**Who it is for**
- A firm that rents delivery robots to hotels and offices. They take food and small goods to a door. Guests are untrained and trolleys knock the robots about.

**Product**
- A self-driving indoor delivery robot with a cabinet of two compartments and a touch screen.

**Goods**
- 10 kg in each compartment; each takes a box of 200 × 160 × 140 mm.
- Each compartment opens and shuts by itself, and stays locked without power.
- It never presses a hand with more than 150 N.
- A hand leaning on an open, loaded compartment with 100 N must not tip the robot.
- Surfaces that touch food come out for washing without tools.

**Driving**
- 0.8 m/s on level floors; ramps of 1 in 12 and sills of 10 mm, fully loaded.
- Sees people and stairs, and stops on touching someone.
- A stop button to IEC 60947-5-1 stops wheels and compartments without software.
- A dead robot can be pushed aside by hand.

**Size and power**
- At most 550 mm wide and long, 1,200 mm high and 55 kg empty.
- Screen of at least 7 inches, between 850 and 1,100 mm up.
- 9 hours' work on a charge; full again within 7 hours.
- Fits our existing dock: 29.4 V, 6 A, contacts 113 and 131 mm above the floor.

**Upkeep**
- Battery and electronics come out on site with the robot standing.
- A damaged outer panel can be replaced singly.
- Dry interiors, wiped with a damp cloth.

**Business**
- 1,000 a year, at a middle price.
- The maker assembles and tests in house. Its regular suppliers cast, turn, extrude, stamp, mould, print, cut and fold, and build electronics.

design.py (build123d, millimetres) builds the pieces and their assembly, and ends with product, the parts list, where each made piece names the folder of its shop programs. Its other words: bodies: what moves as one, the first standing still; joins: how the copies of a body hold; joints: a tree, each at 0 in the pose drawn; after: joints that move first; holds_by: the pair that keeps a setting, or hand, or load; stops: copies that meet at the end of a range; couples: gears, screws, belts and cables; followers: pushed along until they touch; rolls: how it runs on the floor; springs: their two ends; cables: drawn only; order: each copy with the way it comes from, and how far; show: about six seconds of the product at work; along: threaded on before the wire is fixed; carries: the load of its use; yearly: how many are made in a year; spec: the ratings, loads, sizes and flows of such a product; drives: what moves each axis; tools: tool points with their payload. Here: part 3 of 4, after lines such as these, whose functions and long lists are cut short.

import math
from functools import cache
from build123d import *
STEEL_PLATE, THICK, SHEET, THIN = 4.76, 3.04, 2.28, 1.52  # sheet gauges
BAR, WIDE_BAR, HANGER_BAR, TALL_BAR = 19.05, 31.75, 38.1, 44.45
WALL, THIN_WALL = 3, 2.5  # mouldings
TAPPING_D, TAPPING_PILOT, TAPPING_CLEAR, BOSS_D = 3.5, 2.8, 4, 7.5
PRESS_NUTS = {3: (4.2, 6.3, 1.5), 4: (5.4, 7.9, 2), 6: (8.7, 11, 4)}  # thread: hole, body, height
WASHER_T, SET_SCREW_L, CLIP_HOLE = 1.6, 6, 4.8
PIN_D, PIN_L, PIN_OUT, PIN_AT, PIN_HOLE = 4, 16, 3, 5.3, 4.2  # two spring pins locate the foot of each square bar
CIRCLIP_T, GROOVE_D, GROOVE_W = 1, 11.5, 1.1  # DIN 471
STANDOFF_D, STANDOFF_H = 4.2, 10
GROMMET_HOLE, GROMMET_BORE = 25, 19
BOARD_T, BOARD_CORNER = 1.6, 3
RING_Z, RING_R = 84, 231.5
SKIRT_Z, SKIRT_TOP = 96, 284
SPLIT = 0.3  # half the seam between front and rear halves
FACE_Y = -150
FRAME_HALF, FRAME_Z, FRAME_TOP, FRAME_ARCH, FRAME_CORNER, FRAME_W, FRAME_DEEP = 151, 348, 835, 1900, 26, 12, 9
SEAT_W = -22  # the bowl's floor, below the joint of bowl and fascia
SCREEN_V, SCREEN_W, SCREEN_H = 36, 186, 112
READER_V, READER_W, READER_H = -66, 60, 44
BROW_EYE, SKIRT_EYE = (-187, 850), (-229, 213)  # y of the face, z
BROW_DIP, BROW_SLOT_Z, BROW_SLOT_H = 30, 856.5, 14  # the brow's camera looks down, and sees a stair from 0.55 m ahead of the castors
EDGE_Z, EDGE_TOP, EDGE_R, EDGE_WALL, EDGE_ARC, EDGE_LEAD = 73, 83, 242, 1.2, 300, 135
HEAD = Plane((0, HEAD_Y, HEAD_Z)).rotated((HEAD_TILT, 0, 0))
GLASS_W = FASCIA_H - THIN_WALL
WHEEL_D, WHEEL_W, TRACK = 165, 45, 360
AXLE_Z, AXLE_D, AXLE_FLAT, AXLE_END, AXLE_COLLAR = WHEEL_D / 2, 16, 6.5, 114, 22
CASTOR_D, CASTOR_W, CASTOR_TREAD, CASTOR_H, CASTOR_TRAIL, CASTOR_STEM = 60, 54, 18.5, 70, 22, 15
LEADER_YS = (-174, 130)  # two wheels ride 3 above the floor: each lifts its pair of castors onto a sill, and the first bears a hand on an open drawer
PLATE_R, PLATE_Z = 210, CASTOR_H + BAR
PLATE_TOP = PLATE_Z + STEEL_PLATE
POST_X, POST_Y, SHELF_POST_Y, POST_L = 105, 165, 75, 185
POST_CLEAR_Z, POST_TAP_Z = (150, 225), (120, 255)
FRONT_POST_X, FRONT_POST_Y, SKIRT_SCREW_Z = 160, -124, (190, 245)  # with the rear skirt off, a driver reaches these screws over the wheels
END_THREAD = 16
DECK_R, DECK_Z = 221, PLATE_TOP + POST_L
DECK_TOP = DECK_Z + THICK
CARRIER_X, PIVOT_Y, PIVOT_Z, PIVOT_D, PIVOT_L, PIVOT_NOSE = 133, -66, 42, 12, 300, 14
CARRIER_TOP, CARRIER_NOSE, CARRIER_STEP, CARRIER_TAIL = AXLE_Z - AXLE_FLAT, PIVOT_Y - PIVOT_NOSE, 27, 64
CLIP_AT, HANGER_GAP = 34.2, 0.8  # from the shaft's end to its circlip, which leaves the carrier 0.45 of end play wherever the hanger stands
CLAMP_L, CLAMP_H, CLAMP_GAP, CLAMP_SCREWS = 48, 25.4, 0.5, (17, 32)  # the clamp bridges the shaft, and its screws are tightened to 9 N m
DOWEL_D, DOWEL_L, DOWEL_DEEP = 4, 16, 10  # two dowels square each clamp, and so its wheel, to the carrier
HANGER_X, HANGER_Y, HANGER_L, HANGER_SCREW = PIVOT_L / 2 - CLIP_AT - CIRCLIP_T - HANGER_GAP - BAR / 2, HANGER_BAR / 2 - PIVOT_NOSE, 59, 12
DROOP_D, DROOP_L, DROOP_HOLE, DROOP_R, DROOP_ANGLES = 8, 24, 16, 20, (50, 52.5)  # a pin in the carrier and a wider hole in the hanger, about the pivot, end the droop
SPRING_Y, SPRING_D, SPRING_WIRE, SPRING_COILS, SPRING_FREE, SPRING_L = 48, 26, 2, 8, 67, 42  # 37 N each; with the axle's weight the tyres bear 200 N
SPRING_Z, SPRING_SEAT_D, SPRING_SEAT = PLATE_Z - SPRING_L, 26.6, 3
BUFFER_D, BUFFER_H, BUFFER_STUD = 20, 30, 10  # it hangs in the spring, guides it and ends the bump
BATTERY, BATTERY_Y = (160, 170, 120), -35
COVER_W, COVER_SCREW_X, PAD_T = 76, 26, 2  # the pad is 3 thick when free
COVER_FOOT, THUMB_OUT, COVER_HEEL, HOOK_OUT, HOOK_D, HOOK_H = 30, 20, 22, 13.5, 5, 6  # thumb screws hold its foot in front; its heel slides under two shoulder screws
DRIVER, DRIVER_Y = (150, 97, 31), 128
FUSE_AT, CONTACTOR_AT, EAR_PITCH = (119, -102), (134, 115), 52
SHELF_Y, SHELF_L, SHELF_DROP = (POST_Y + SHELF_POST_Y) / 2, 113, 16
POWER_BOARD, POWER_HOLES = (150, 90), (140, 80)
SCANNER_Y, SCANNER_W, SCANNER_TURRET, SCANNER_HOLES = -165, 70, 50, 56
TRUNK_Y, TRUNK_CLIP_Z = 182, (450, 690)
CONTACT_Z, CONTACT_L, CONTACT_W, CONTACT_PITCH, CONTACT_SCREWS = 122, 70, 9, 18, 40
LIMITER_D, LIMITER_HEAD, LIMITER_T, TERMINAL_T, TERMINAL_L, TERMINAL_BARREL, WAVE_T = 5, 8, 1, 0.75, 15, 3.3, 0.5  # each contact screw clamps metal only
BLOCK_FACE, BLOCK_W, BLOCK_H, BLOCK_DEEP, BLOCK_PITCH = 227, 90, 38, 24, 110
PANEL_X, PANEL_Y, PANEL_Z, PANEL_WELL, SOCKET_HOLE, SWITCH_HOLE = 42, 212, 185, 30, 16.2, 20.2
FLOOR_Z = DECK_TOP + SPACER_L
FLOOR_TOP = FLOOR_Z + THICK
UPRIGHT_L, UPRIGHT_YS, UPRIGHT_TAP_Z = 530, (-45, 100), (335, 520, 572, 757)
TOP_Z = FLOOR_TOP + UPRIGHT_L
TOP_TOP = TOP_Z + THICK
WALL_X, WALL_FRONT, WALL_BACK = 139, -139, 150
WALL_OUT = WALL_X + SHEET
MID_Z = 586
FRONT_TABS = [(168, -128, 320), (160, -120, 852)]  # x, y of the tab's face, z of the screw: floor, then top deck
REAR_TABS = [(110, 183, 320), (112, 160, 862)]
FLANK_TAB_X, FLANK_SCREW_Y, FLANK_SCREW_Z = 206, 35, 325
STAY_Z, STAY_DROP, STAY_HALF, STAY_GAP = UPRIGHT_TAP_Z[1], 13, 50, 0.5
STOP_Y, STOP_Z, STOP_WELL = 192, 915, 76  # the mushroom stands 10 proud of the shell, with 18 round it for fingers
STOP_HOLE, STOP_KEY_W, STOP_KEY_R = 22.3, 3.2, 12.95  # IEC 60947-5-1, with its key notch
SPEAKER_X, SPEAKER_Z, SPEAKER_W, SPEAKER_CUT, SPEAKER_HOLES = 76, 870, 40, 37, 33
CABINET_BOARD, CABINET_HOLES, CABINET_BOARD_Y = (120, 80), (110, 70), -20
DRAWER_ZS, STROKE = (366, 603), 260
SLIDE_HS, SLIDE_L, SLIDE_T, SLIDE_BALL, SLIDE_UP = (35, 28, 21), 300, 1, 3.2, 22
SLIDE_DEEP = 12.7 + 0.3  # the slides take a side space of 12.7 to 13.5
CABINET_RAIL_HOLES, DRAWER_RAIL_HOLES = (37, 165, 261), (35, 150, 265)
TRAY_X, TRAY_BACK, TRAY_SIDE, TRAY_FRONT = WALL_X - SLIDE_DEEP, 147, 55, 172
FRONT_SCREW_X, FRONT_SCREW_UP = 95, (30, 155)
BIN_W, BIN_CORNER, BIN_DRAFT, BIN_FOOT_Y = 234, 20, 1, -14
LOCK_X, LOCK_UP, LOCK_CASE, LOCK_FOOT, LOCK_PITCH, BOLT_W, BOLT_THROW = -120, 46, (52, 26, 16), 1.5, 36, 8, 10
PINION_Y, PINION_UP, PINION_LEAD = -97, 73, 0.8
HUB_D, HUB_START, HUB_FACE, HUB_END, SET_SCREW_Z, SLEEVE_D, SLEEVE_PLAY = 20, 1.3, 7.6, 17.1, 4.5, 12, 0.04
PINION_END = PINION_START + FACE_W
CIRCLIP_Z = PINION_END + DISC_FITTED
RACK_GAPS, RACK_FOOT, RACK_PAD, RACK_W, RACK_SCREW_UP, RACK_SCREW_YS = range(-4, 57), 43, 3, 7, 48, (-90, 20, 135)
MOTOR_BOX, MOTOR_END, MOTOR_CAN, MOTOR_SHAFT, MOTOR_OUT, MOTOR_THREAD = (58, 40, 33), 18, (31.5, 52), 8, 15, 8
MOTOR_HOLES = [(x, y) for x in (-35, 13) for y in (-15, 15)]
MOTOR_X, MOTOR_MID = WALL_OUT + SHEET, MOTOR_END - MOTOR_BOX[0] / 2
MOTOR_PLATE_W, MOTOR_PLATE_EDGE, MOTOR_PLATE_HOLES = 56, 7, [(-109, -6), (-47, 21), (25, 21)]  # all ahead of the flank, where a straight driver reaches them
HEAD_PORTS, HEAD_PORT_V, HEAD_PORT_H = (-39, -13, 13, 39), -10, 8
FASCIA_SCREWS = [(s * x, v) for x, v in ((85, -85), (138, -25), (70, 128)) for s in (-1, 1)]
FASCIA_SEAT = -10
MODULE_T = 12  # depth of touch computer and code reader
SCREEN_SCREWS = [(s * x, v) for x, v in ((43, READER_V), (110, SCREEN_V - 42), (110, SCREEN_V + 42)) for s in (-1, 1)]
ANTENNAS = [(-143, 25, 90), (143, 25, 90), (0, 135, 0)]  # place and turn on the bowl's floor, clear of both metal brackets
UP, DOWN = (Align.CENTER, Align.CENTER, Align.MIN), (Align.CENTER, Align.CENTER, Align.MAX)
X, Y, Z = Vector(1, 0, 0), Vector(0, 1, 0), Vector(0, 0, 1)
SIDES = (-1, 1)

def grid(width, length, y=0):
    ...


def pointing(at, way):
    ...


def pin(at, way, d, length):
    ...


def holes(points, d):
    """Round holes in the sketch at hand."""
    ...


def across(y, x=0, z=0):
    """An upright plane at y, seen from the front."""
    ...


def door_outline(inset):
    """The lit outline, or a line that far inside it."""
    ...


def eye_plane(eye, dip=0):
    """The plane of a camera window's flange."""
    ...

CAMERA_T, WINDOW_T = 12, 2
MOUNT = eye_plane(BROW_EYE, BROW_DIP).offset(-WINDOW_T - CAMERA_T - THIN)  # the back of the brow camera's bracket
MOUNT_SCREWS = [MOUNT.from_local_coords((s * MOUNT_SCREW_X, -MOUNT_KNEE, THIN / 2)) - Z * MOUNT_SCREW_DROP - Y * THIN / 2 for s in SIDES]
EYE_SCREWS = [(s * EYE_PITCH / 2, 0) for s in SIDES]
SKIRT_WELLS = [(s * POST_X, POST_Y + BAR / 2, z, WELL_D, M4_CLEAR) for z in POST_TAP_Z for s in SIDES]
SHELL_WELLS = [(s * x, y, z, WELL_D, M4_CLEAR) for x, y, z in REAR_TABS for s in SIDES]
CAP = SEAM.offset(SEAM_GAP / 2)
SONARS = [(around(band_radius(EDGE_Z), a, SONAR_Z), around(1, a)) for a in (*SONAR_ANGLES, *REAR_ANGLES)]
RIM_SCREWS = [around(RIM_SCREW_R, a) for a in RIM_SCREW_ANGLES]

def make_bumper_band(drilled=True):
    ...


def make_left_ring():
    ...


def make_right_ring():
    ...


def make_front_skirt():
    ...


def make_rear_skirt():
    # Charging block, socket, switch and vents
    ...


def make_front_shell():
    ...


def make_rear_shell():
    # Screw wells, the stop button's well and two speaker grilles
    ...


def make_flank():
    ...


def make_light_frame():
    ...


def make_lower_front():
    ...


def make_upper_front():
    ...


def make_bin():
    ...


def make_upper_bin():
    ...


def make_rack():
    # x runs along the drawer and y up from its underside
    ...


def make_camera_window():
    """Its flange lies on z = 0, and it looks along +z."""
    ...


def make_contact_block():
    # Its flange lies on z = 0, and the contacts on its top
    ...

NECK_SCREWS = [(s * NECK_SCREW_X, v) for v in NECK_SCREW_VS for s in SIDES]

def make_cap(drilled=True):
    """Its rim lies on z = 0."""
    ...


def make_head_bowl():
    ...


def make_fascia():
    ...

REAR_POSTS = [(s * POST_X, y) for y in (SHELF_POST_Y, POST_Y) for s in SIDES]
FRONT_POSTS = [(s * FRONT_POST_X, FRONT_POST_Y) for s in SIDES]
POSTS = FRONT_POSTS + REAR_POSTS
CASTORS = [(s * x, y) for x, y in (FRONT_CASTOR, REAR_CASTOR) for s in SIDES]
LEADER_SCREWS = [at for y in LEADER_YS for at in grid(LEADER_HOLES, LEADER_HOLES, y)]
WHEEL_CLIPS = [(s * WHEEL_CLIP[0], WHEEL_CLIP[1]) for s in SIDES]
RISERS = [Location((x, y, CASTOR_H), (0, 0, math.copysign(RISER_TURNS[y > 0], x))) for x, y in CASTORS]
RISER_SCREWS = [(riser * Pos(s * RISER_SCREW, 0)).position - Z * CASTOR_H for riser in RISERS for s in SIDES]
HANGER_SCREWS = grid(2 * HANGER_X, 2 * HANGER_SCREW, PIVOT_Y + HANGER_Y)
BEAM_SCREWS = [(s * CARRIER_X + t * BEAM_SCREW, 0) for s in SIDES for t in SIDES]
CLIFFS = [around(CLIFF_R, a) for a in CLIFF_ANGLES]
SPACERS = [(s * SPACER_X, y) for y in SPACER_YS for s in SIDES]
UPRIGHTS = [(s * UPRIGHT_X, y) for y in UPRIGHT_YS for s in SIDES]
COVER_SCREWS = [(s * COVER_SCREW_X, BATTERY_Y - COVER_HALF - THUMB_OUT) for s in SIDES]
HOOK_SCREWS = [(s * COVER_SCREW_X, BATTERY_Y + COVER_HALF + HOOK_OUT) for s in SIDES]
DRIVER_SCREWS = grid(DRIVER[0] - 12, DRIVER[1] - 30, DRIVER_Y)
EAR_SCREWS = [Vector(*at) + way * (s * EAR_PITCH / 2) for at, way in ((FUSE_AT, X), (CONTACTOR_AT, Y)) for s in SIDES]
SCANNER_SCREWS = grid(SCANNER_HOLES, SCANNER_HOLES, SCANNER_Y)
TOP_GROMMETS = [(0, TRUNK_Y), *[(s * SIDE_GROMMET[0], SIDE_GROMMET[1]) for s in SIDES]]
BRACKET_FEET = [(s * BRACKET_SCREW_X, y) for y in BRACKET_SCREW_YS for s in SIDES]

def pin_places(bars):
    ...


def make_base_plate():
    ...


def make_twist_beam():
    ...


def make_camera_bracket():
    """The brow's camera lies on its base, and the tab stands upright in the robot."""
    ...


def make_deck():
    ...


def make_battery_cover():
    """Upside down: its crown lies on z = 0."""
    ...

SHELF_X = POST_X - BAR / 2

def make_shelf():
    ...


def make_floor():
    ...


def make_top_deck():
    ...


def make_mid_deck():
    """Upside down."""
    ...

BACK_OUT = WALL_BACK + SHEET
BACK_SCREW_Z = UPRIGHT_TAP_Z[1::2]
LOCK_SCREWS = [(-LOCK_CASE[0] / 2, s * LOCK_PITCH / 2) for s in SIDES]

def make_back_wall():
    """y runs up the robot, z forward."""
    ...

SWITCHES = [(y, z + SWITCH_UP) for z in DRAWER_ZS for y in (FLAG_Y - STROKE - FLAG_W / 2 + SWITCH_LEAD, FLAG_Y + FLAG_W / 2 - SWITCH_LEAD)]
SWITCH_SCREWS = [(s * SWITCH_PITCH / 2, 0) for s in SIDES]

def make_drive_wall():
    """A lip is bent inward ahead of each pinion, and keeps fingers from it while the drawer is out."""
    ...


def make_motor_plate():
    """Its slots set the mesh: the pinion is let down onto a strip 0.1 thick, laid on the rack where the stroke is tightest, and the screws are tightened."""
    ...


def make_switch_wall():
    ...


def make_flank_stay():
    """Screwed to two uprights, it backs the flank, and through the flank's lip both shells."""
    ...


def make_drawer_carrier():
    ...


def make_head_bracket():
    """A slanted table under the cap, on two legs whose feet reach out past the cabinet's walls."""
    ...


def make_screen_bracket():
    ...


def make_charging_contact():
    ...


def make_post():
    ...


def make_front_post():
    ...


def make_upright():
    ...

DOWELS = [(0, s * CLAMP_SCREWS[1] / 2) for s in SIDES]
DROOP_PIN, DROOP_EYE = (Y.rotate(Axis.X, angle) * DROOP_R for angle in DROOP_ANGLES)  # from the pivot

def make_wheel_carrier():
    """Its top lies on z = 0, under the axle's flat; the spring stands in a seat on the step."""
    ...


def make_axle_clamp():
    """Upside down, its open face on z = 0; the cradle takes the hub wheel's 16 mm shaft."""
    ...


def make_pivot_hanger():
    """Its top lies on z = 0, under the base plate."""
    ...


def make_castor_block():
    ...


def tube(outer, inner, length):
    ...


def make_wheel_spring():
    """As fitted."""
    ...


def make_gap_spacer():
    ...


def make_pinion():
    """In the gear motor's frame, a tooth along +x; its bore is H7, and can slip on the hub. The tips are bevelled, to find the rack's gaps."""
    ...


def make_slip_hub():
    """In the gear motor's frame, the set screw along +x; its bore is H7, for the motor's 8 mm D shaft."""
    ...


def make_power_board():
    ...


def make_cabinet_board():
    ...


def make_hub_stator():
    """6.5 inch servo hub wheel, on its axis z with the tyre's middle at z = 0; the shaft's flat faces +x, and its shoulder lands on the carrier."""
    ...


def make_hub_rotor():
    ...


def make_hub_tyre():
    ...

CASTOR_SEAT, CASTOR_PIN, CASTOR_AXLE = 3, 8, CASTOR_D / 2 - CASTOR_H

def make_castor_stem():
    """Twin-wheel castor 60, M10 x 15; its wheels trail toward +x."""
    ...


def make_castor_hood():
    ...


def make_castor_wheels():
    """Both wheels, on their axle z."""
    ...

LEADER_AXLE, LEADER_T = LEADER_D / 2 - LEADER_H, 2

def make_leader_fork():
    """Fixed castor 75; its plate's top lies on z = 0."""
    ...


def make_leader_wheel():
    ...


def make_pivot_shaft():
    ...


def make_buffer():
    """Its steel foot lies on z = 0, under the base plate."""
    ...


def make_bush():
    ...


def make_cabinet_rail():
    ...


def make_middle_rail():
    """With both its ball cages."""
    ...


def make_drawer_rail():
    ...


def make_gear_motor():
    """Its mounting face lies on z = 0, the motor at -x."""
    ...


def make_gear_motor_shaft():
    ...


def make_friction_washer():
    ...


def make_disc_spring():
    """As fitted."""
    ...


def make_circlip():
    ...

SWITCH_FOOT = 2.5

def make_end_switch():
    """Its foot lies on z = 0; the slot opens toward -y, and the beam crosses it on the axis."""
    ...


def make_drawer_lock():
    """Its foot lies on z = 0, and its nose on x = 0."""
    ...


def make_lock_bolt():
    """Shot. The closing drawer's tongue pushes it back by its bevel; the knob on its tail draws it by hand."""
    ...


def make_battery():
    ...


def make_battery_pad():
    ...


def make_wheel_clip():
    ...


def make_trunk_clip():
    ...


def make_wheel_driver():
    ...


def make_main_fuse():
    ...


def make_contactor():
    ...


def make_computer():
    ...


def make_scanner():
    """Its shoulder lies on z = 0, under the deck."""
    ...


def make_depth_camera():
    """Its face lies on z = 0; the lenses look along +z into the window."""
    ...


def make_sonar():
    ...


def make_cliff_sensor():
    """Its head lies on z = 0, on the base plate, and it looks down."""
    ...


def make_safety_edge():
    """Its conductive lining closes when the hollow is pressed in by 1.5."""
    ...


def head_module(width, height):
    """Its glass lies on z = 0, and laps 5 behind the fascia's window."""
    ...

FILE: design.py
def make_touch_computer():
    with BuildPart() as part:
        add(head_module(SCREEN_W, SCREEN_H))
        with Locations(*[(u, HEAD_PORT_V, -MODULE_T) for u in HEAD_PORTS]):  # keyed sockets: speaker, network, supply, speaker
            Box(16, 14, HEAD_PORT_H, align=DOWN)
    return part.part


def make_code_reader():
    with BuildPart() as part:
        add(head_module(READER_W, READER_H))
        Cylinder(7, 0.8, align=DOWN, mode=Mode.SUBTRACT)  # the lens
    return part.part


def make_antenna():
    with BuildPart() as part:
        Box(40, 14, 0.5, align=UP)
    return part.part


SPEAKER_T = 2


def make_speaker():
    with BuildPart() as part:
        with BuildSketch():
            RectangleRounded(SPEAKER_W, SPEAKER_W, 3)
            holes(grid(SPEAKER_HOLES, SPEAKER_HOLES), 3.2)
        extrude(amount=SPEAKER_T)
        Cone(12, SPEAKER_CUT / 2 - 0.5, 8, align=DOWN)
        add(pin((0, 0, -8), -Z, 30, 10))
        with Locations((0, 0, SPEAKER_T)):
            Cone(6, 17, 7, align=DOWN, mode=Mode.SUBTRACT)
    return part.part


def make_stop_body():
    """Emergency stop for a 22 mm hole; the panel's front is z = 0."""
    with BuildPart() as part:
        Cylinder(14.75, 11, align=UP)
        Cylinder(11, 13, align=DOWN)
        Box(STOP_KEY_R - 0.25, STOP_KEY_W - 0.3, 2, align=(Align.MIN, Align.CENTER, Align.MAX))  # its key
        add(pin((0, 0, 11), -Z, 18.3, 6), mode=Mode.SUBTRACT)
    return part.part


def make_stop_head():
    with BuildPart() as part:
        add(pin((0, 0, 39), -Z, 40, 19))
        fillet(part.edges().group_by(Axis.Z)[-1], 9)
        add(pin((0, 0, 10.2), Z, 18, 12))
    return part.part


def make_stop_nut():
    return tube(29, 22, 6)


def make_stop_contacts():
    with BuildPart() as part:
        with Locations((0, 0, -13)):
            Box(29.5, 29.5, 6, align=DOWN)
        with Locations((-5, 0, -19), (5, 0, -19)):
            Box(9.7, 38, 28, align=DOWN)
    return part.part


def make_charging_socket():
    """GX16, three pins; the panel's front is z = 0."""
    with BuildPart() as part:
        Cylinder(9.5, 2.5, align=UP)
        Cylinder(8, 9, align=DOWN)
        Cylinder(7.5, 9, align=UP)
        add(pin((0, 0, 9), -Z, 12.5, 8), mode=Mode.SUBTRACT)
        with PolarLocations(3.8, 3):
            Cylinder(1, 7, align=UP)
            Cylinder(1.2, 13, align=DOWN)
    return part.part


def make_socket_nut():
    with BuildPart() as part:
        with BuildSketch():
            RegularPolygon(9.5, 6, major_radius=False)
            Circle(8, mode=Mode.SUBTRACT)
        extrude(amount=3)
    return part.part


def make_power_switch():
    """Round rocker for a 20 mm hole, with its catches behind the panel."""
    with BuildPart() as part:
        Cylinder(11.5, 2, align=UP)
        with Locations((0, 0, 1)):
            Cylinder(8, 5, rotation=(10, 0, 0))
        Cylinder(10, 17, align=DOWN)
        with Locations((0, 0, -WALL - 0.1)):
            Box(21, 4, 2, align=DOWN)
        with Locations((0, -3.5, -17), (0, 3.5, -17)):
            Box(4.8, 0.8, 7, align=DOWN)
    return part.part


def make_ring_strip():
    """For one half of the light ring."""
    with BuildPart() as part:
        add(tube(2 * RING_R - 8, 2 * RING_R - 18, 1.5))
        split(bisect_by=Plane.YZ.offset(SPLIT))
    return part.part


def make_frame_strip():
    with BuildPart() as part:
        with BuildSketch():
            add(door_outline(4.5))
            add(door_outline(FRAME_W - THIN_WALL - 0.4), mode=Mode.SUBTRACT)
        extrude(amount=-1.5)
    return part.part


def make_grommet():
    with BuildPart() as part:
        add(tube(GROMMET_HOLE, GROMMET_BORE, THICK))
        add([tube(GROMMET_HOLE + lip, GROMMET_BORE, 2).moved(Pos(0, 0, z)) for z, lip in ((-2, 2), (THICK, 5))])
    return part.part


# ---------------------------------------------------------------- fasteners; a screw bears on z = 0 and points to -z
@cache
def button_screw(d, length):
    """ISO 7380"""
    head, high, key = {3: (5.7, 1.65, 2), 4: (7.6, 2.2, 2.5), 6: (10.5, 3.3, 4)}[d]
    with BuildPart() as part:
        with BuildSketch(Plane.XZ):
            with BuildLine():
                Polyline((0.27 * head, high), (0, high), (0, -length), (0.38 * d, -length), (d / 2, 0.12 * d - length), (d / 2, 0), (head / 2, 0), (head / 2, 0.15 * high))
                RadiusArc((head / 2, 0.15 * high), (0.27 * head, high), -0.5 * head)
            make_face()
        revolve(axis=Axis.Z)
        with BuildSketch(Plane.XY.offset(high)):
            RegularPolygon(key / 2, 6, major_radius=False)
        extrude(amount=-0.6 * high, mode=Mode.SUBTRACT)
    return part.part


@cache
def cap_screw(length):
    """ISO 4762 M6"""
    with BuildPart() as part:
        Cylinder(5, 6, align=UP)
        Cylinder(3, length, align=DOWN)
        chamfer([part.edges().sort_by(Axis.Z)[k] for k in (0, -1)], 0.5)
        with BuildSketch(Plane.XY.offset(6)):
            RegularPolygon(2.5, 6, major_radius=False)
        extrude(amount=-3.3, mode=Mode.SUBTRACT)
    return part.part


@cache
def tapping_screw(length):
    with BuildPart() as part:
        with BuildSketch(Plane.XZ):
            Polygon((0, -length), (0.35, -length), (TAPPING_D / 2, 2.8 - length), (TAPPING_D / 2, 0), (3.3, 0), (3.3, 1.7), (2.25, 2.9), (0, 2.9), align=None)
        revolve(axis=Axis.Z)
        with Locations((0, 0, 2.9)):
            Box(3.6, 0.8, 3, mode=Mode.SUBTRACT)
            Box(0.8, 3.6, 3, mode=Mode.SUBTRACT)
    return part.part


@cache
def press_nut(d):
    hole, body, high = PRESS_NUTS[d]
    with BuildPart() as part:
        Cylinder(body / 2, high, align=UP)
        Cylinder(hole / 2, 0.9, align=DOWN)
        Hole(d / 2)
    return part.part


def make_pivot_washer():
    """ISO 7093 M6"""
    return tube(18, 6.4, WASHER_T)


def make_spring_pin():
    with BuildPart() as part:
        Cylinder(PIN_D / 2, PIN_L, align=DOWN)
        chamfer(part.edges().filter_by(GeomType.CIRCLE), 0.4)
        Hole(PIN_D / 2 - 0.8)
        Box(0.5, PIN_D, PIN_L, align=(Align.CENTER, Align.MAX, Align.MAX), mode=Mode.SUBTRACT)
    return part.part


def make_thumb_screw():
    """DIN 464 M4 x 8; its knurl is left out"""
    with BuildPart() as part:
        add([pin((0, 0, 0), -Z, 4, 8), pin((0, 0, 0), Z, 8, 6), pin((0, 0, 6), Z, 16, 3.5)])
        chamfer([part.edges().sort_by(Axis.Z)[k] for k in (0, -1)], 0.4)
    return part.part


def make_hook_screw():
    """Its shoulder stands on z = 0."""
    with BuildPart() as part:
        add([pin((0, 0, 0), -Z, 4, 6), pin((0, 0, 0), Z, HOOK_D, HOOK_H), pin((0, 0, HOOK_H), Z, 9, 4)])
        chamfer([part.edges().sort_by(Axis.Z)[k] for k in (0, -1)], 0.4)
        with BuildSketch(Plane.XY.offset(HOOK_H + 4)):
            RegularPolygon(1.25, 6, major_radius=False)
        extrude(amount=-2, mode=Mode.SUBTRACT)
    return part.part


def make_set_screw():
    """ISO 4026 M4 x 6"""
    with BuildPart() as part:
        Cylinder(2, SET_SCREW_L, align=DOWN)
        chamfer(part.edges().sort_by(Axis.Z)[0], 0.5)
        with BuildSketch():
            RegularPolygon(1, 6, major_radius=False)
        extrude(amount=-2.3, mode=Mode.SUBTRACT)
    return part.part


def make_standoff():
    return tube(STANDOFF_D, 3, STANDOFF_H)


def dowel(d, length):
    """ISO 2338"""
    with BuildPart() as part:
        Cylinder(d / 2, length, align=UP)
        chamfer(part.edges().filter_by(GeomType.CIRCLE), d / 10)
    return part.part


def make_contact_sleeve():
    """A headed compression limiter, as long as the block's wall is thick."""
    with BuildPart() as part:
        Cylinder(LIMITER_HEAD / 2, LIMITER_T, align=UP)
        Cylinder(LIMITER_D / 2, THIN_WALL, align=DOWN)
        Hole(3.2 / 2)
    return part.part


def make_ring_terminal():
    """Its lead leaves along +x."""
    with BuildPart() as part:
        with BuildSketch():
            Circle(5.7 / 2)
            Rectangle(5.5, 2.8, align=(Align.MIN, Align.CENTER))
            Circle(3.2 / 2, mode=Mode.SUBTRACT)
        extrude(amount=TERMINAL_T)
        add(pin((TERMINAL_L, 0, TERMINAL_BARREL / 2), -X, TERMINAL_BARREL + 1, 10))
    return part.part


def make_wave_washer():
    """DIN 137 M3, pressed flat"""
    return tube(7, 3.2, WAVE_T)


# ---------------------------------------------------------------- where the copies go
def level(points, z, way=Z):
    return [pointing((p[0], p[1], z), way) for p in map(tuple, points)]


def within(frames, places):
    return [frame * place for frame in frames for place in places]


def slide_frame(side, z):
    return Plane((side * WALL_X, WALL_FRONT, z), x_dir=-Y, z_dir=-X * side).location


HERE = [Location()]
LEFT_RIGHT = (1, -1)
CARRIERS = [Pos(s * CARRIER_X, 0, 0) for s in LEFT_RIGHT]
PIVOT = Vector(0, PIVOT_Y, PIVOT_Z)
WHEELS = [Plane((s * TRACK / 2, 0, AXLE_Z), x_dir=-Z, z_dir=X * s).location for s in LEFT_RIGHT]
SWIVELS = [Location((x, y, CASTOR_H), (0, 0, 90)) for x, y in CASTORS]
SHELVES = [Pos(0, SHELF_Y, z - SHELF_DROP) for z in POST_CLEAR_Z]
DRAWERS = [Pos(0, 0, z) for z in DRAWER_ZS]
SLIDES = [slide_frame(s, z + SLIDE_UP) for z in DRAWER_ZS for s in SIDES]
MOTORS = [Plane((MOTOR_X, PINION_Y, z + PINION_UP), x_dir=-Z, z_dir=-X).location for z in DRAWER_ZS]
END_SWITCHES = [Plane.YZ.offset(-WALL_X).location * Pos(y, z) for y, z in SWITCHES]
LOCKS = [Plane((LOCK_X, BACK_OUT, z + LOCK_UP), x_dir=-X, z_dir=Y).location for z in DRAWER_ZS]

EYES = [eye_plane(SKIRT_EYE).location, eye_plane(BROW_EYE, BROW_DIP).location]
SPEAKERS = [Plane((s * SPEAKER_X, REAR_TABS[1][1], SPEAKER_Z), x_dir=-X, z_dir=Y).location for s in SIDES]
CONTACT_BLOCK = [Plane((0, BLOCK_FACE - BLOCK_DEEP, CONTACT_Z), x_dir=-X, z_dir=Y).location]
SLEEVES = within(CONTACT_BLOCK, [Plane((x, y, BLOCK_DEEP - THIN_WALL), x_dir=X, z_dir=-Z).location for x, y in grid(CONTACT_SCREWS, CONTACT_PITCH)])
WAVE_WASHERS = [sleeve * Pos(0, 0, LIMITER_T + TERMINAL_T * (k % 2 == 0)) for k, sleeve in enumerate(SLEEVES)]
STOP = [Plane((0, STOP_Y, STOP_Z), x_dir=Z, z_dir=Y).location]
ON_HEAD = [HEAD.location]
SENSORS = [pointing(*sonar) for sonar in SONARS]
CABINET_STANDOFFS = grid(*CABINET_HOLES, CABINET_BOARD_Y)
WALL_SCREWS = [(s, y, z) for y in UPRIGHT_YS for z in UPRIGHT_TAP_Z for s in SIDES]
THROUGH_FLANGE = lambda y, z: z == UPRIGHT_TAP_Z[2] or y == UPRIGHT_YS[1] and z in BACK_SCREW_Z

PLACES = {
    "Base plate": [Pos(0, 0, PLATE_Z)], "Bumper band": HERE, "Left ring": HERE, "Right ring": HERE, "Front skirt": HERE, "Rear skirt": HERE,
    "Ring strip": [Location((0, 0, SKIRT_Z - THIN_WALL - 1.5), (0, 0, a)) for a in (0, 180)],
    "Sonar": SENSORS[:-2] + SENSORS[-1:], "Dock receiver": SENSORS[-2:-1], "Safety edge": [Rot(0, 0, -90 - EDGE_ARC / 2)], "Cliff sensor": level(CLIFFS, PLATE_TOP),
    "Rim screw": level(RIM_SCREWS, PLATE_Z - THIN_WALL, -Z),
    "Castor stem": SWIVELS, "Castor hood": SWIVELS, "Castor wheels": within(SWIVELS, [pointing((CASTOR_TRAIL, 0, CASTOR_AXLE), Y)]),
    "Castor block": RISERS, "Castor block screw": level(RISER_SCREWS, PLATE_TOP),
    "Leader fork": [Pos(0, y, PLATE_Z) for y in LEADER_YS], "Leader wheel": [pointing((0, y, PLATE_Z + LEADER_AXLE), X) for y in LEADER_YS],
    "Leader screw": level(LEADER_SCREWS, PLATE_Z - LEADER_T, -Z),
    "Post": level(REAR_POSTS, PLATE_TOP), "Front post": level(FRONT_POSTS, PLATE_TOP),
    "Spring pin": level(pin_places(REAR_POSTS + FRONT_POSTS), PLATE_TOP + PIN_L - PIN_OUT) + level(pin_places(UPRIGHTS), FLOOR_TOP + PIN_L - PIN_OUT),
    "Wheel clip": level(WHEEL_CLIPS, PLATE_TOP), "Trunk clip": [Plane((0, BACK_OUT, z), x_dir=-X, z_dir=Y).location for z in TRUNK_CLIP_Z],
    "Post screw": level(POSTS, PLATE_Z, -Z),
    "Front skirt screw": [pointing((x, y + BAR / 2, z), Y) for z in SKIRT_SCREW_Z for x, y in FRONT_POSTS],
    "Rear skirt screw": [pointing((x, y + WALL, z), Y) for x, y, z, *_ in SKIRT_WELLS],
    "Camera window": EYES, "Depth camera": within(EYES, [Pos(0, 0, -WINDOW_T)]),
    "Camera screw": within(EYES[:1], level(EYE_SCREWS, -WINDOW_T - CAMERA_T, -Z)), "Brow camera screw": within(EYES[1:], level(EYE_SCREWS, 0)),
    "Camera bracket": [MOUNT.location], "Camera nut": within([MOUNT.location], level(EYE_SCREWS, 0, -Z)), "Camera bracket screw": [pointing(at + Y * THIN, Y) for at in MOUNT_SCREWS],
    "Contact block": CONTACT_BLOCK,
    "Charging contact": within(CONTACT_BLOCK, [Pos(0, s * CONTACT_PITCH / 2, BLOCK_DEEP) for s in SIDES]),
    "Contact sleeve": SLEEVES, "Ring terminal": within(SLEEVES[::2], [Pos(0, 0, LIMITER_T)]), "Wave washer": WAVE_WASHERS, "Contact screw": within(WAVE_WASHERS, [Pos(0, 0, WAVE_T)]),
    "Contact block screw": within(CONTACT_BLOCK, level([(s * BLOCK_PITCH / 2, 0) for s in SIDES], -THIN_WALL, -Z)),
    "Charging socket": [pointing((-PANEL_X, PANEL_Y + WALL, PANEL_Z), Y)], "Socket nut": [pointing((-PANEL_X, PANEL_Y, PANEL_Z), -Y)],
    "Power switch": [Plane((PANEL_X, PANEL_Y + WALL, PANEL_Z), x_dir=-X, z_dir=Y).location],
    "Battery": [Pos(0, BATTERY_Y, PLATE_TOP)],
    "Battery cover": [Location((0, BATTERY_Y, PLATE_TOP + BATTERY[2] + PAD_T + THIN), (0, 180, 0))], "Battery pad": [Pos(0, BATTERY_Y, PLATE_TOP + BATTERY[2])],
    "Cover screw": level(COVER_SCREWS, PLATE_TOP + THIN), "Hook screw": level(HOOK_SCREWS, PLATE_TOP),
    "Wheel driver": [Pos(0, DRIVER_Y, PLATE_TOP)], "Main fuse": [Pos(*FUSE_AT, PLATE_TOP)], "Contactor": [Location((*CONTACTOR_AT, PLATE_TOP), (0, 0, 90))],
    "Unit screw": level(DRIVER_SCREWS + EAR_SCREWS, PLATE_TOP + 2),
    "Shelf": SHELVES,
    "Shelf nut": [pointing((s * (SHELF_X - SHEET), y, z), -X * s) for z in POST_CLEAR_Z for y in (SHELF_POST_Y, POST_Y) for s in SIDES],
    "Shelf screw": [pointing((s * (POST_X + BAR / 2), y, z), X * s) for z in POST_CLEAR_Z for y in (SHELF_POST_Y, POST_Y) for s in SIDES],
    "Standoff": within(SHELVES, level(grid(*POWER_HOLES), 0)) + level(CABINET_STANDOFFS, TOP_Z),
    "Board screw": within(SHELVES, level(grid(*POWER_HOLES), STANDOFF_H + BOARD_T)) + level(CABINET_STANDOFFS, TOP_Z + STANDOFF_H + BOARD_T),
    "Power board": [SHELVES[0] * Pos(0, 0, STANDOFF_H)], "Computer": [SHELVES[1] * Pos(0, 0, STANDOFF_H)],
    "Cabinet board": [Pos(0, CABINET_BOARD_Y, TOP_Z + STANDOFF_H)],
    "Hub stator": WHEELS, "Hub rotor": WHEELS, "Hub tyre": WHEELS,
    "Wheel carrier": within(CARRIERS, [Pos(0, 0, CARRIER_TOP)]),
    "Axle clamp": within(CARRIERS, [Location((0, 0, CARRIER_TOP + CLAMP_GAP), (0, 180, 0))]),
    "Clamp screw": within(CARRIERS, level(grid(*CLAMP_SCREWS), CARRIER_TOP + CLAMP_GAP + CLAMP_H)), "Clamp dowel": within(CARRIERS, level(DOWELS, CARRIER_TOP - DOWEL_L / 2)),
    "Bush": within(CARRIERS, [pointing(PIVOT + X * (s * WIDE_BAR / 2), X * s) for s in SIDES]),
    "Droop pin": [pointing(PIVOT + DROOP_PIN + X * (s * (CARRIER_X - WIDE_BAR / 2 + DROOP_L / 2)), -X * s) for s in LEFT_RIGHT],
    "Twist beam": [Pos(0, 0, CARRIER_TOP - TALL_BAR - THICK)], "Beam screw": level(BEAM_SCREWS, CARRIER_TOP - TALL_BAR - THICK, -Z),
    "Wheel spring": within(CARRIERS, [Pos(0, SPRING_Y, SPRING_Z)]), "Buffer": within(CARRIERS, [Pos(0, SPRING_Y, PLATE_Z)]),
    "Pivot hanger": [Pos(s * HANGER_X, PIVOT_Y, PLATE_Z) for s in LEFT_RIGHT], "Hanger screw": level(HANGER_SCREWS, PLATE_TOP),
    "Pivot circlip": [pointing(PIVOT + X * (s * (PIVOT_L / 2 - CLIP_AT - CIRCLIP_T)), X * s) for s in LEFT_RIGHT],
    "Pivot shaft": [pointing((-PIVOT_L / 2, PIVOT_Y, PIVOT_Z), X)],
    "Pivot set screw": [pointing((s * HANGER_X, PIVOT_Y, PIVOT_Z - PIVOT_D / 2 - SET_SCREW_L + 0.01), -Z) for s in LEFT_RIGHT],
    "Pivot washer": [pointing((s * PIVOT_L / 2, PIVOT_Y, PIVOT_Z), X * s) for s in LEFT_RIGHT],
    "Pivot screw": [pointing((s * (PIVOT_L / 2 + WASHER_T), PIVOT_Y, PIVOT_Z), X * s) for s in LEFT_RIGHT],
    "Deck": [Pos(0, 0, DECK_Z)], "Deck screw": level(POSTS, DECK_TOP), "Deck nut": level(SPACERS, DECK_Z, -Z),
    "Scanner": [Pos(0, SCANNER_Y, DECK_Z)], "Scanner screw": level(SCANNER_SCREWS, DECK_TOP),
    "Grommet": [Pos(0, TRUNK_Y, DECK_Z), Pos(0, TRUNK_Y, FLOOR_Z), *level(TOP_GROMMETS, TOP_Z)],
    "Gap spacer": level(SPACERS, DECK_TOP), "Spacer screw": level(SPACERS, FLOOR_TOP),
    "Floor": [Pos(0, 0, FLOOR_Z)], "Top deck": [Pos(0, 0, TOP_Z)],
    "Tab nut": [pointing((x, y - THICK, z), -Y) for x, y, z, *_ in SHELL_WELLS],
    "Upright": level(UPRIGHTS, FLOOR_TOP), "Upright screw": level(UPRIGHTS, FLOOR_Z, -Z) + level(UPRIGHTS, TOP_TOP),
    "Flank stay": [Location((0, 0, STAY_Z - s * STAY_DROP), (0, 90 - 90 * s, 0)) for s in (1, -1)],
    "Stay screw": [pointing((x + math.copysign(BAR / 2 + SHEET, x), y, STAY_Z), X * x) for x, y in UPRIGHTS],
    "Flank": [Rot(0, 0, a) for a in (0, 180)],
    "Flank screw": [pointing((s * (FLANK_TAB_X - THICK), t * FLANK_SCREW_Y, FLANK_SCREW_Z), -X * s) for s in (1, -1) for t in SIDES],
    "Drive wall": [Plane.YZ.offset(WALL_X).location], "Switch wall": [Plane.YZ.offset(-WALL_OUT).location],
    "Back wall": [across(BACK_OUT).location], "Mid deck": [Location((0, 0, MID_Z), (0, 180, 0))],
    "Wall screw": [pointing((s * WALL_X, y, z), -X * s) for s, y, z in WALL_SCREWS if not THROUGH_FLANGE(y, z)],
    "Flange screw": [pointing((s * (WALL_X - SHEET), y, z), -X * s) for s, y, z in WALL_SCREWS if THROUGH_FLANGE(y, z)],
    "Cabinet rail": SLIDES, "Middle rail": SLIDES, "Drawer rail": SLIDES,
    "Wall nut": within(SLIDES, level([(-x, 0) for x in CABINET_RAIL_HOLES], -SHEET, -Z)),
    "Cabinet rail screw": within(SLIDES, level([(-x, 0) for x in CABINET_RAIL_HOLES], SLIDE_T)),
    "Carrier nut": within(SLIDES, level([(-x, 0) for x in DRAWER_RAIL_HOLES], SLIDE_DEEP + SHEET)),
    "Drawer rail screw": within(SLIDES, level([(-x, 0) for x in DRAWER_RAIL_HOLES], SLIDE_DEEP - SLIDE_T, -Z)),
    "Gear motor": MOTORS, "Gear motor shaft": MOTORS, "Slip hub": MOTORS, "Pinion": MOTORS,
    "Friction washer": within(MOTORS, [Pos(0, 0, HUB_FACE)]), "Disc spring": within(MOTORS, [Pos(0, 0, PINION_END)]), "Circlip": within(MOTORS, [Pos(0, 0, CIRCLIP_Z)]),
    "Set screw": within(MOTORS, [pointing((MOTOR_SHAFT / 2 - 1 + SET_SCREW_L, 0, SET_SCREW_Z), X)]), "Motor screw": within(MOTORS, level(MOTOR_HOLES, SHEET)),
    "Motor plate": MOTORS, "Motor plate nut": within(MOTORS, level(MOTOR_PLATE_HOLES, 2 * SHEET)),
    "Motor plate screw": within(MOTORS, level(MOTOR_PLATE_HOLES[:-1], 0, -Z)), "Stop screw": within(MOTORS, level(MOTOR_PLATE_HOLES[-1:], 0, -Z)),
    "End switch": END_SWITCHES, "Switch screw": within(END_SWITCHES, level(SWITCH_SCREWS, SWITCH_FOOT)), "Switch nut": within(END_SWITCHES, level(SWITCH_SCREWS, -SHEET, -Z)),
    "Drawer lock": LOCKS, "Lock bolt": LOCKS, "Lock screw": within(LOCKS, level(LOCK_SCREWS, LOCK_FOOT)), "Back wall nut": within(LOCKS, level(LOCK_SCREWS, -SHEET, -Z)),
    "Drawer carrier": DRAWERS, "Bin": within(DRAWERS[:1], [Pos(0, BIN_FOOT_Y, SHEET)]), "Upper bin": within(DRAWERS[1:], [Pos(0, BIN_FOOT_Y, SHEET)]),
    "Rack": within(DRAWERS, [Plane.YZ.offset(TRAY_X).location]),
    "Rack screw": within(DRAWERS, [pointing((TRAY_X + THIN_WALL, y, RACK_SCREW_UP), X) for y in RACK_SCREW_YS]),
    "Rack nut": within(DRAWERS, [pointing((TRAY_X - SHEET, y, RACK_SCREW_UP), -X) for y in RACK_SCREW_YS]),
    "Lower front": HERE, "Upper front": HERE,
    "Front screw": within(DRAWERS, [pointing((s * FRONT_SCREW_X, WALL_FRONT + SHEET, up), Y) for up in FRONT_SCREW_UP for s in SIDES]),
    "Front shell": HERE, "Rear shell": HERE, "Light frame": HERE, "Frame strip": [across(FACE_Y + WALL).location],
    "Front shell screw": [pointing((s * x, y + THICK, z), Y) for x, y, z in FRONT_TABS for s in SIDES],
    "Rear shell screw": [pointing((x, y + WALL, z), Y) for x, y, z, *_ in SHELL_WELLS],
    "Stop body": STOP, "Stop head": STOP, "Stop contacts": STOP, "Stop nut": within(STOP, [Pos(0, 0, -WALL - 6)]),
    "Speaker": SPEAKERS, "Speaker screw": within(SPEAKERS, level(grid(SPEAKER_HOLES, SPEAKER_HOLES), SPEAKER_T)),
    "Head bracket": HERE, "Bracket nut": level(BRACKET_FEET, TOP_TOP + SHEET), "Bracket screw": level(BRACKET_FEET, TOP_Z, -Z),
    "Cap": [CAP.location], "Head bowl": ON_HEAD, "Fascia": ON_HEAD,
    "Neck screw": within(ON_HEAD, level(NECK_SCREWS, SEAT_W - WALL - SHEET, -Z)),
    "Fascia screw": within(ON_HEAD, level(FASCIA_SCREWS, FASCIA_SEAT - THIN_WALL, -Z)),
    "Touch computer": within(ON_HEAD, [Pos(0, SCREEN_V, GLASS_W)]), "Code reader": within(ON_HEAD, [Pos(0, READER_V, GLASS_W)]),
    "Screen bracket": within(ON_HEAD, [Pos(0, 0, GLASS_W - MODULE_T - THIN)]),
    "Screen screw": within(ON_HEAD, level(SCREEN_SCREWS, GLASS_W - MODULE_T - THIN, -Z)),
    "Antenna": within(ON_HEAD, [Location((u, v, SEAT_W + THIN_WALL), (0, 0, turn)) for u, v, turn in ANTENNAS]),
}


def copies(name, piece):
    return [place * piece for place in PLACES[name]]


if __name__ == "__main__":
    assembly = Compound(children=[
        *copies("Base plate", make_base_plate()),  # Base plate
        *copies("Deck", make_deck()),  # Deck
        *copies("Battery cover", make_battery_cover()),  # Battery cover
        *copies("Post", make_post()),  # Post
        *copies("Front post", make_front_post()),  # Front post
        *copies("Shelf", make_shelf()),  # Shelf
        *copies("Bumper band", make_bumper_band()),  # Bumper band
        *copies("Left ring", make_left_ring()),  # Left ring
        *copies("Right ring", make_right_ring()),  # Right ring
        *copies("Front skirt", make_front_skirt()),  # Front skirt
        *copies("Rear skirt", make_rear_skirt()),  # Rear skirt
        *copies("Camera window", make_camera_window()),  # Camera window
        *copies("Contact block", make_contact_block()),  # Contact block
        *copies("Charging contact", make_charging_contact()),  # Charging contact
        *copies("Power board", make_power_board()),  # Power board
        *copies("Cabinet board", make_cabinet_board()),  # Cabinet board
        *copies("Wheel carrier", make_wheel_carrier()),  # Wheel carrier
        *copies("Axle clamp", make_axle_clamp()),  # Axle clamp
        *copies("Twist beam", make_twist_beam()),  # Twist beam
        *copies("Wheel spring", make_wheel_spring()),  # Wheel spring
        *copies("Pivot hanger", make_pivot_hanger()),  # Pivot hanger
        *copies("Castor block", make_castor_block()),  # Castor block
        *copies("Gap spacer", make_gap_spacer()),  # Gap spacer
        *copies("Floor", make_floor()),  # Floor
        *copies("Top deck", make_top_deck()),  # Top deck
        *copies("Mid deck", make_mid_deck()),  # Mid deck
        *copies("Upright", make_upright()),  # Upright
        *copies("Drive wall", make_drive_wall()),  # Drive wall
        *copies("Switch wall", make_switch_wall()),  # Switch wall
        *copies("Motor plate", make_motor_plate()),  # Motor plate
        *copies("Back wall", make_back_wall()),  # Back wall
        *copies("Flank stay", make_flank_stay()),  # Flank stay
        *copies("Drawer carrier", make_drawer_carrier()),  # Drawer carrier
        *copies("Bin", make_bin()),  # Bin
        *copies("Upper bin", make_upper_bin()),  # Upper bin
        *copies("Rack", make_rack()),  # Rack
        *copies("Pinion", make_pinion()),  # Pinion
        *copies("Slip hub", make_slip_hub()),  # Slip hub
        *copies("Lower front", make_lower_front()),  # Lower front
        *copies("Upper front", make_upper_front()),  # Upper front
        *copies("Flank", make_flank()),  # Flank
        *copies("Front shell", make_front_shell()),  # Front shell
        *copies("Rear shell", make_rear_shell()),  # Rear shell
        *copies("Light frame", make_light_frame()),  # Light frame
        *copies("Camera bracket", make_camera_bracket()),  # Camera bracket
        *copies("Head bracket", make_head_bracket()),  # Head bracket
        *copies("Screen bracket", make_screen_bracket()),  # Screen bracket
        *copies("Cap", make_cap()),  # Cap
        *copies("Head bowl", make_head_bowl()),  # Head bowl
        *copies("Fascia", make_fascia()),  # Fascia
        *copies("Hub stator", make_hub_stator()),  # Hub stator
        *copies("Hub rotor", make_hub_rotor()),  # Hub rotor
        *copies("Hub tyre", make_hub_tyre()),  # Hub tyre
        *copies("Castor stem", make_castor_stem()),  # Castor stem
        *copies("Castor hood", make_castor_hood()),  # Castor hood
        *copies("Castor wheels", make_castor_wheels()),  # Castor wheels
        *copies("Pivot shaft", make_pivot_shaft()),  # Pivot shaft
        *copies("Buffer", make_buffer()),  # Buffer
        *copies("Bush", make_bush()),  # Bush
        *copies("Battery", make_battery()),  # Battery
        *copies("Wheel driver", make_wheel_driver()),  # Wheel driver
        *copies("Main fuse", make_main_fuse()),  # Main fuse
        *copies("Contactor", make_contactor()),  # Contactor
        *copies("Computer", make_computer()),  # Computer
        *copies("Scanner", make_scanner()),  # Scanner
        *copies("Depth camera", make_depth_camera()),  # Depth camera
        *copies("Sonar", make_sonar()),  # Sonar
        *copies("Dock receiver", make_sonar()),  # Dock receiver
        *copies("Cliff sensor", make_cliff_sensor()),  # Cliff sensor
        *copies("Safety edge", make_safety_edge()),  # Safety edge
        *copies("Ring strip", make_ring_strip()),  # Ring strip
        *copies("Frame strip", make_frame_strip()),  # Frame strip
        *copies("Charging socket", make_charging_socket()),  # Charging socket
        *copies("Socket nut", make_socket_nut()),  # Socket nut
        *copies("Power switch", make_power_switch()),  # Power switch
        *copies("Cabinet rail", make_cabinet_rail()),  # Cabinet rail
        *copies("Middle rail", make_middle_rail()),  # Middle rail
        *copies("Drawer rail", make_drawer_rail()),  # Drawer rail
        *copies("Gear motor", make_gear_motor()),  # Gear motor
        *copies("Gear motor shaft", make_gear_motor_shaft()),  # Gear motor shaft
        *copies("End switch", make_end_switch()),  # End switch
        *copies("Drawer lock", make_drawer_lock()),  # Drawer lock
        *copies("Lock bolt", make_lock_bolt()),  # Lock bolt
        *copies("Stop body", make_stop_body()),  # Stop body
        *copies("Stop head", make_stop_head()),  # Stop head
        *copies("Stop nut", make_stop_nut()),  # Stop nut
        *copies("Stop contacts", make_stop_contacts()),  # Stop contacts
        *copies("Speaker", make_speaker()),  # Speaker
        *copies("Touch computer", make_touch_computer()),  # Touch computer
        *copies("Code reader", make_code_reader()),  # Code reader
        *copies("Antenna", make_antenna()),  # Antenna
        *copies("Grommet", make_grommet()),  # Grommet
        *copies("Standoff", make_standoff()),  # Standoff
        *copies("Leader fork", make_leader_fork()),  # Leader fork
        *copies("Leader wheel", make_leader_wheel()),  # Leader wheel
        *copies("Battery pad", make_battery_pad()),  # Battery pad
        *copies("Wheel clip", make_wheel_clip()),  # Wheel clip
        *copies("Trunk clip", make_trunk_clip()),  # Trunk clip
        *copies("Set screw", make_set_screw()),  # Set screw
        *copies("Pivot set screw", make_set_screw()),  # Pivot set screw
        *copies("Spring pin", make_spring_pin()),  # Spring pin
        *copies("Clamp dowel", dowel(DOWEL_D, DOWEL_L)),  # Clamp dowel
        *copies("Droop pin", dowel(DROOP_D, DROOP_L)),  # Droop pin
        *copies("Rim screw", tapping_screw(16)),  # Rim screw
        *copies("Post screw", button_screw(6, 16)),  # Post screw
        *copies("Front skirt screw", tapping_screw(32)),  # Front skirt screw
        *copies("Rear skirt screw", button_screw(4, 12)),  # Rear skirt screw
        *copies("Camera screw", tapping_screw(25)),  # Camera screw
        *copies("Brow camera screw", button_screw(3, 20)),  # Brow camera screw
        *copies("Camera nut", press_nut(3)),  # Camera nut
        *copies("Camera bracket screw", tapping_screw(13)),  # Camera bracket screw
        *copies("Contact sleeve", make_contact_sleeve()),  # Contact sleeve
        *copies("Ring terminal", make_ring_terminal()),  # Ring terminal
        *copies("Wave washer", make_wave_washer()),  # Wave washer
        *copies("Contact screw", button_screw(3, 8)),  # Contact screw
        *copies("Contact block screw", tapping_screw(13)),  # Contact block screw
        *copies("Leader screw", button_screw(4, 6)),  # Leader screw
        *copies("Stay screw", button_screw(4, 8)),  # Stay screw
        *copies("Rack nut", press_nut(3)),  # Rack nut
        *copies("Switch nut", press_nut(3)),  # Switch nut
        *copies("Friction washer", make_friction_washer()),  # Friction washer
        *copies("Disc spring", make_disc_spring()),  # Disc spring
        *copies("Circlip", make_circlip()),  # Circlip
        *copies("Pivot circlip", make_circlip()),  # Pivot circlip
        *copies("Pivot washer", make_pivot_washer()),  # Pivot washer
        *copies("Cover screw", make_thumb_screw()),  # Cover screw
        *copies("Hook screw", make_hook_screw()),  # Hook screw
        *copies("Unit screw", button_screw(4, 6)),  # Unit screw
        *copies("Shelf nut", press_nut(4)),  # Shelf nut
        *copies("Shelf screw", button_screw(4, 25)),  # Shelf screw
        *copies("Board screw", button_screw(3, 6)),  # Board screw
        *copies("Clamp screw", cap_screw(35)),  # Clamp screw
        *copies("Beam screw", button_screw(6, 16)),  # Beam screw
        *copies("Hanger screw", button_screw(6, 16)),  # Hanger screw
        *copies("Pivot screw", button_screw(6, 16)),  # Pivot screw
        *copies("Castor block screw", button_screw(6, 16)),  # Castor block screw
        *copies("Deck screw", button_screw(6, 16)),  # Deck screw
        *copies("Deck nut", press_nut(6)),  # Deck nut
        *copies("Scanner screw", button_screw(4, 10)),  # Scanner screw
        *copies("Spacer screw", button_screw(6, 25)),  # Spacer screw
        *copies("Tab nut", press_nut(4)),  # Tab nut
        *copies("Upright screw", button_screw(6, 16)),  # Upright screw
        *copies("Flank screw", tapping_screw(13)),  # Flank screw
        *copies("Wall screw", button_screw(4, 12)),  # Wall screw
        *copies("Flange screw", button_screw(4, 16)),  # Flange screw
        *copies("Wall nut", press_nut(4)),  # Wall nut
        *copies("Cabinet rail screw", button_screw(4, 6)),  # Cabinet rail screw
        *copies("Carrier nut", press_nut(4)),  # Carrier nut
        *copies("Drawer rail screw", button_screw(4, 6)),  # Drawer rail screw
        *copies("Motor screw", button_screw(4, 8)),  # Motor screw
        *copies("Motor plate nut", press_nut(4)),  # Motor plate nut
        *copies("Motor plate screw", button_screw(4, 8)),  # Motor plate screw
        *copies("Stop screw", button_screw(4, 12)),  # Stop screw
        *copies("Switch screw", button_screw(3, 8)),  # Switch screw
        *copies("Back wall nut", press_nut(4)),  # Back wall nut
        *copies("Lock screw", button_screw(4, 6)),  # Lock screw
        *copies("Rack screw", button_screw(3, 8)),  # Rack screw
        *copies("Front screw", tapping_screw(9.5)),  # Front screw
        *copies("Front shell screw", tapping_screw(13)),  # Front shell screw
        *copies("Rear shell screw", button_screw(4, 10)),  # Rear shell screw
        *copies("Speaker screw", button_screw(3, 6)),  # Speaker screw
        *copies("Bracket nut", press_nut(4)),  # Bracket nut
        *copies("Bracket screw", button_screw(4, 8)),  # Bracket screw
        *copies("Neck screw", tapping_screw(16)),  # Neck screw
        *copies("Fascia screw", tapping_screw(13)),  # Fascia screw
        *copies("Screen screw", tapping_screw(9.5)),  # Screen screw
    ])

# ---------------------------------------------------------------- the product
MADE = {  # material, finish
    "Base plate": ("mild steel S235", "black paint"),
    "Deck": ("mild steel S235", "black paint"),
    "Battery cover": ("steel DC01", "zinc steel"),
    "Post": ("aluminium 6061-T6", "aluminium"),
    "Front post": ("aluminium 6061-T6", "aluminium"),
    "Shelf": ("aluminium 5052-H32", "aluminium"),
    "Bumper band": ("ABS", "black plastic"),
    "Left ring": ("PC", "#8fe8f2 plastic"),
    "Right ring": ("PC", "#8fe8f2 plastic"),
    "Front skirt": ("ABS", "white plastic"),
    "Rear skirt": ("ABS", "white plastic"),
    "Camera window": ("PC", "black plastic"),
    "Contact block": ("ABS V0", "black plastic"),
    "Charging contact": ("brass C260", "nickel"),
    "Power board": ("FR4", "green"),
    "Cabinet board": ("FR4", "green"),
    "Wheel carrier": ("aluminium 6061-T6", "aluminium"),
    "Axle clamp": ("aluminium 6061-T6", "aluminium"),
    "Twist beam": ("structural steel S355", "zinc steel"),
    "Pivot hanger": ("aluminium 6061-T6", "aluminium"),
    "Castor block": ("aluminium 6061-T6", "aluminium"),
    "Slip hub": ("free-cutting steel 11SMnPb30", "blackened steel"),
    "Gap spacer": ("aluminium 6061-T6", "aluminium"),
    "Floor": ("aluminium 5052-H32", "black paint"),
    "Top deck": ("aluminium 5052-H32", "aluminium"),
    "Mid deck": ("aluminium 5052-H32", "aluminium"),
    "Upright": ("aluminium 6061-T6", "aluminium"),
    "Drive wall": ("aluminium 5052-H32", "aluminium"),
    "Switch wall": ("aluminium 5052-H32", "aluminium"),
    "Motor plate": ("aluminium 5052-H32", "aluminium"),
    "Back wall": ("aluminium 5052-H32", "aluminium"),
    "Flank stay": ("aluminium 5052-H32", "aluminium"),
    "Drawer carrier": ("aluminium 5052-H32", "light grey paint"),
    "Bin": ("ABS", "light grey plastic"),
    "Rack": ("PA6-GF30", "black plastic"),
    "Pinion": ("free-cutting steel 11SMnPb30", "blackened steel"),
    "Lower front": ("ABS", "white plastic"),
    "Upper front": ("ABS", "white plastic"),
    "Flank": ("ABS", "black plastic"),
    "Front shell": ("ABS", "white plastic"),
    "Rear shell": ("ABS", "white plastic"),
    "Light frame": ("PC", "#8fe8f2 plastic"),
    "Head bracket": ("aluminium 5052-H32", "aluminium"),
    "Screen bracket": ("aluminium 5052-H32", "aluminium"),
    "Cap": ("ABS", "#2c4468 plastic"),
    "Head bowl": ("ABS", "#c0c4c8 plastic"),
    "Fascia": ("PC-ABS", "black plastic"),
    "Wheel spring": ("spring steel", "steel"),
    "Upper bin": ("ABS", "light grey plastic"),
    "Camera bracket": ("aluminium 5052-H32", "aluminium"),
}
STANDARD = {
    "CLINCH M3": ["Rack nut", "Switch nut", "Camera nut"],
    "CLINCH M4": ["Shelf nut", "Tab nut", "Wall nut", "Carrier nut", "Motor plate nut", "Back wall nut", "Bracket nut"],
    "CLINCH M6": ["Deck nut"],
    "DIN137 M3": ["Wave washer"],
    "ISO2338 4x16": ["Clamp dowel"],
    "ISO2338 8x24": ["Droop pin"],
    "ISO4026 M4x6": ["Set screw", "Pivot set screw"],
    "ISO4762 M6x35": ["Clamp screw"],
    "ISO7380 M3x20": ["Brow camera screw"],
    "ISO7380 M3x6": ["Board screw", "Speaker screw"],
    "ISO7380 M3x8": ["Contact screw", "Switch screw", "Rack screw"],
    "ISO7380 M4x10": ["Scanner screw", "Rear shell screw"],
    "ISO7380 M4x12": ["Rear skirt screw", "Wall screw", "Stop screw"],
    "ISO7380 M4x16": ["Flange screw"],
    "ISO7380 M4x25": ["Shelf screw"],
    "ISO7380 M4x6": ["Leader screw", "Unit screw", "Cabinet rail screw", "Drawer rail screw", "Lock screw"],
    "ISO7380 M4x8": ["Stay screw", "Motor screw", "Motor plate screw", "Bracket screw"],
    "ISO7380 M6x16": ["Post screw", "Castor block screw", "Hanger screw", "Pivot screw", "Beam screw", "Deck screw", "Upright screw"],
    "ISO7380 M6x25": ["Spacer screw"],
    "STANDOFF M3x10": ["Standoff"],
    "TAPPING 3.5x13": ["Contact block screw", "Flank screw", "Front shell screw", "Camera bracket screw", "Fascia screw"],
    "TAPPING 3.5x16": ["Rim screw", "Neck screw"],
    "TAPPING 3.5x25": ["Camera screw"],
    "TAPPING 3.5x32": ["Front skirt screw"],
    "TAPPING 3.5x9.5": ["Front screw", "Screen screw"],
}


def unit(name, grams, finish, material=None, threads=None):
    return {"bought": name, "grams": grams, "finish": finish, **({"material": material} if material else {}), **({"threads": threads} if threads else {})}


def thread(d, pitch, start, end, male=False):
    return {"male": male, "d": d, "pitch": pitch, "from": list(start), "to": list(end)}


HUB = "brushless servo hub wheel motor 6.5 inch, 24 V 160 W, 8 N m, 200 rpm, encoder 1400 lines"
CASTOR = "robot swivel castor with two 60 mm wheels, stem M10 x 15, 50 kg"
LEADER = "fixed castor with a 75 x 25 polyurethane wheel, plate 56 x 56, 60 kg"
SLIDE = "three-rail ball slide 35 x 300, full extension, 25 kg"
GEAR_MOTOR = "self-locking worm gear motor 5840, 24 V 15 W, 60 rpm, 1 N m, D shaft 8 mm"
LOCK = "solenoid cabinet lock 24 V 8 W, shot by its own spring, bevelled bolt 8 x 8, throw 10, with release knob"
CIRCLIP = unit("circlip DIN 471 for a 12 mm shaft", 0.5, "blackened steel", "spring steel")
STOP_BUTTON = "mushroom emergency stop switch for a 22 mm hole, 2 NC, 32 V 6 A"
SOCKET = "GX16 charging socket, 3 pins, 7 A"
UNITS = {
    "Hub stator": unit(HUB, 1600, "steel", "steel"),
    "Hub rotor": unit(HUB, 1250, "aluminium", "aluminium"),
    "Hub tyre": unit(HUB, 400, "dark grey rubber", "polyurethane"),
    "Castor stem": unit(CASTOR, 25, "zinc steel", "zinc steel", [thread(10, 1.5, (0, 0, 0), (0, 0, CASTOR_STEM), True)]),
    "Castor hood": unit(CASTOR, 42, "black plastic", "pa6"),
    "Castor wheels": unit(CASTOR, 66, "black plastic", "pa6"),
    "Leader fork": unit(LEADER, 140, "zinc steel", "zinc steel"),
    "Leader wheel": unit(LEADER, 110, "dark grey rubber", "polyurethane"),
    "Pivot shaft": unit("hardened and ground shaft 12 g6 x 300, tapped M6 and grooved for a circlip at both ends", 258, "chrome", "hardened shaft steel",
                        [thread(6, 1, (0, 0, 0), (0, 0, END_THREAD)), thread(6, 1, (0, 0, PIVOT_L), (0, 0, PIVOT_L - END_THREAD))]),
    "Pivot washer": unit("large washer ISO 7093 M6, 18 x 1.6", 2.8, "zinc steel", "mild steel"),
    "Spring pin": unit("slotted spring pin ISO 8752 4 x 16", 0.9, "steel", "spring steel"),
    "Cover screw": unit("knurled thumb screw DIN 464 M4 x 8", 8.4, "stainless steel", "stainless steel 303", [thread(4, 0.7, (0, 0, 0), (0, 0, -8), True)]),
    "Hook screw": unit("shoulder screw, shoulder 5 x 6, thread M4 x 6", 3.3, "blackened steel", "alloy steel 12.9", [thread(4, 0.7, (0, 0, 0), (0, 0, -6), True)]),
    "Friction washer": unit("friction washer 12 x 20 x 0.5, vulcanised fibre", 0.1, "#8a3b2a plastic", "fibre"),
    "Disc spring": unit("disc spring DIN 2093 C 25, 600 N when pressed from 1.6 to 0.95", 2, "blackened steel", "spring steel"),
    "Circlip": CIRCLIP,
    "Pivot circlip": CIRCLIP,
    "Buffer": unit("cylindrical rubber buffer 20 x 30, 55 Shore A, stud M6 x 10", 17, "black rubber", "rubber", [thread(6, 1, (0, 0, 0), (0, 0, BUFFER_STUD), True)]),
    "Contact sleeve": unit("headed brass compression limiter for M3, 5 x 2.5, head 8 x 1", 0.6, "brass", "brass"),
    "Ring terminal": unit("insulated ring terminal for an M3 screw and 1 mm2", 0.5, "tin", "copper"),
    "Bush": unit("flanged composite bush 12 x 14 x 12, flange 20", 4.6, "steel", "steel"),
    "Battery": unit("lithium battery pack 24 V 33 Ah, 40 A, with protection board (BMS) and thermistor", 5000, "#2a5caa plastic"),
    "Battery pad": unit("self-adhesive EPDM foam pad 60 x 150 x 3", 3, "black rubber", "foam"),
    "Wheel driver": unit("two-channel brushless servo driver 20 to 36 V, 2 x 15 A, 30 A peak, CAN, with dynamic brake when unpowered", 470, "black paint", "aluminium"),
    "Main fuse": unit("two-way fuse block with a 40 A and a 10 A fuse, 32 V", 35, "black plastic"),
    "Contactor": unit("DC contactor 50 A, coil 18 to 32 V, 2 W", 110, "black plastic"),
    "Computer": unit("single-board navigation computer 12 V 15 W, with heat sink and fan", 320, "#1f5f3a plastic"),
    "Scanner": unit("2D laser scanner 12 V 3 W, 25 m, 270 degrees", 210, "black plastic", threads=[thread(4, 0.7, (x, y - SCANNER_Y, 0), (x, y - SCANNER_Y, -10)) for x, y in SCANNER_SCREWS]),
    "Depth camera": unit("stereo depth camera with inertial unit, USB 5 V 2 W", 70, "dark grey paint", "aluminium"),
    "Sonar": unit("ultrasonic range sensor 16 mm, 5 V, bus, snap-in", 9, "#6f7a80 plastic"),
    "Dock receiver": unit("infrared docking receiver 16 mm, 5 V, bus, snap-in", 8, "black plastic"),
    "Cliff sensor": unit("infrared cliff sensor 12 mm, 5 V, bus, snap-in", 4, "black plastic"),
    "Safety edge": unit("hollow pressure-sensitive safety edge 10 x 13, 1230 long, self-adhesive, with end resistor 8k2", 85, "black rubber", "rubber"),
    "Ring strip": unit("side-emitting LED strip 12 V 3.5 W, cyan, self-adhesive", 12.5, "white plastic"),
    "Frame strip": unit("side-emitting LED strip 12 V 7 W, cyan, self-adhesive", 25, "white plastic"),
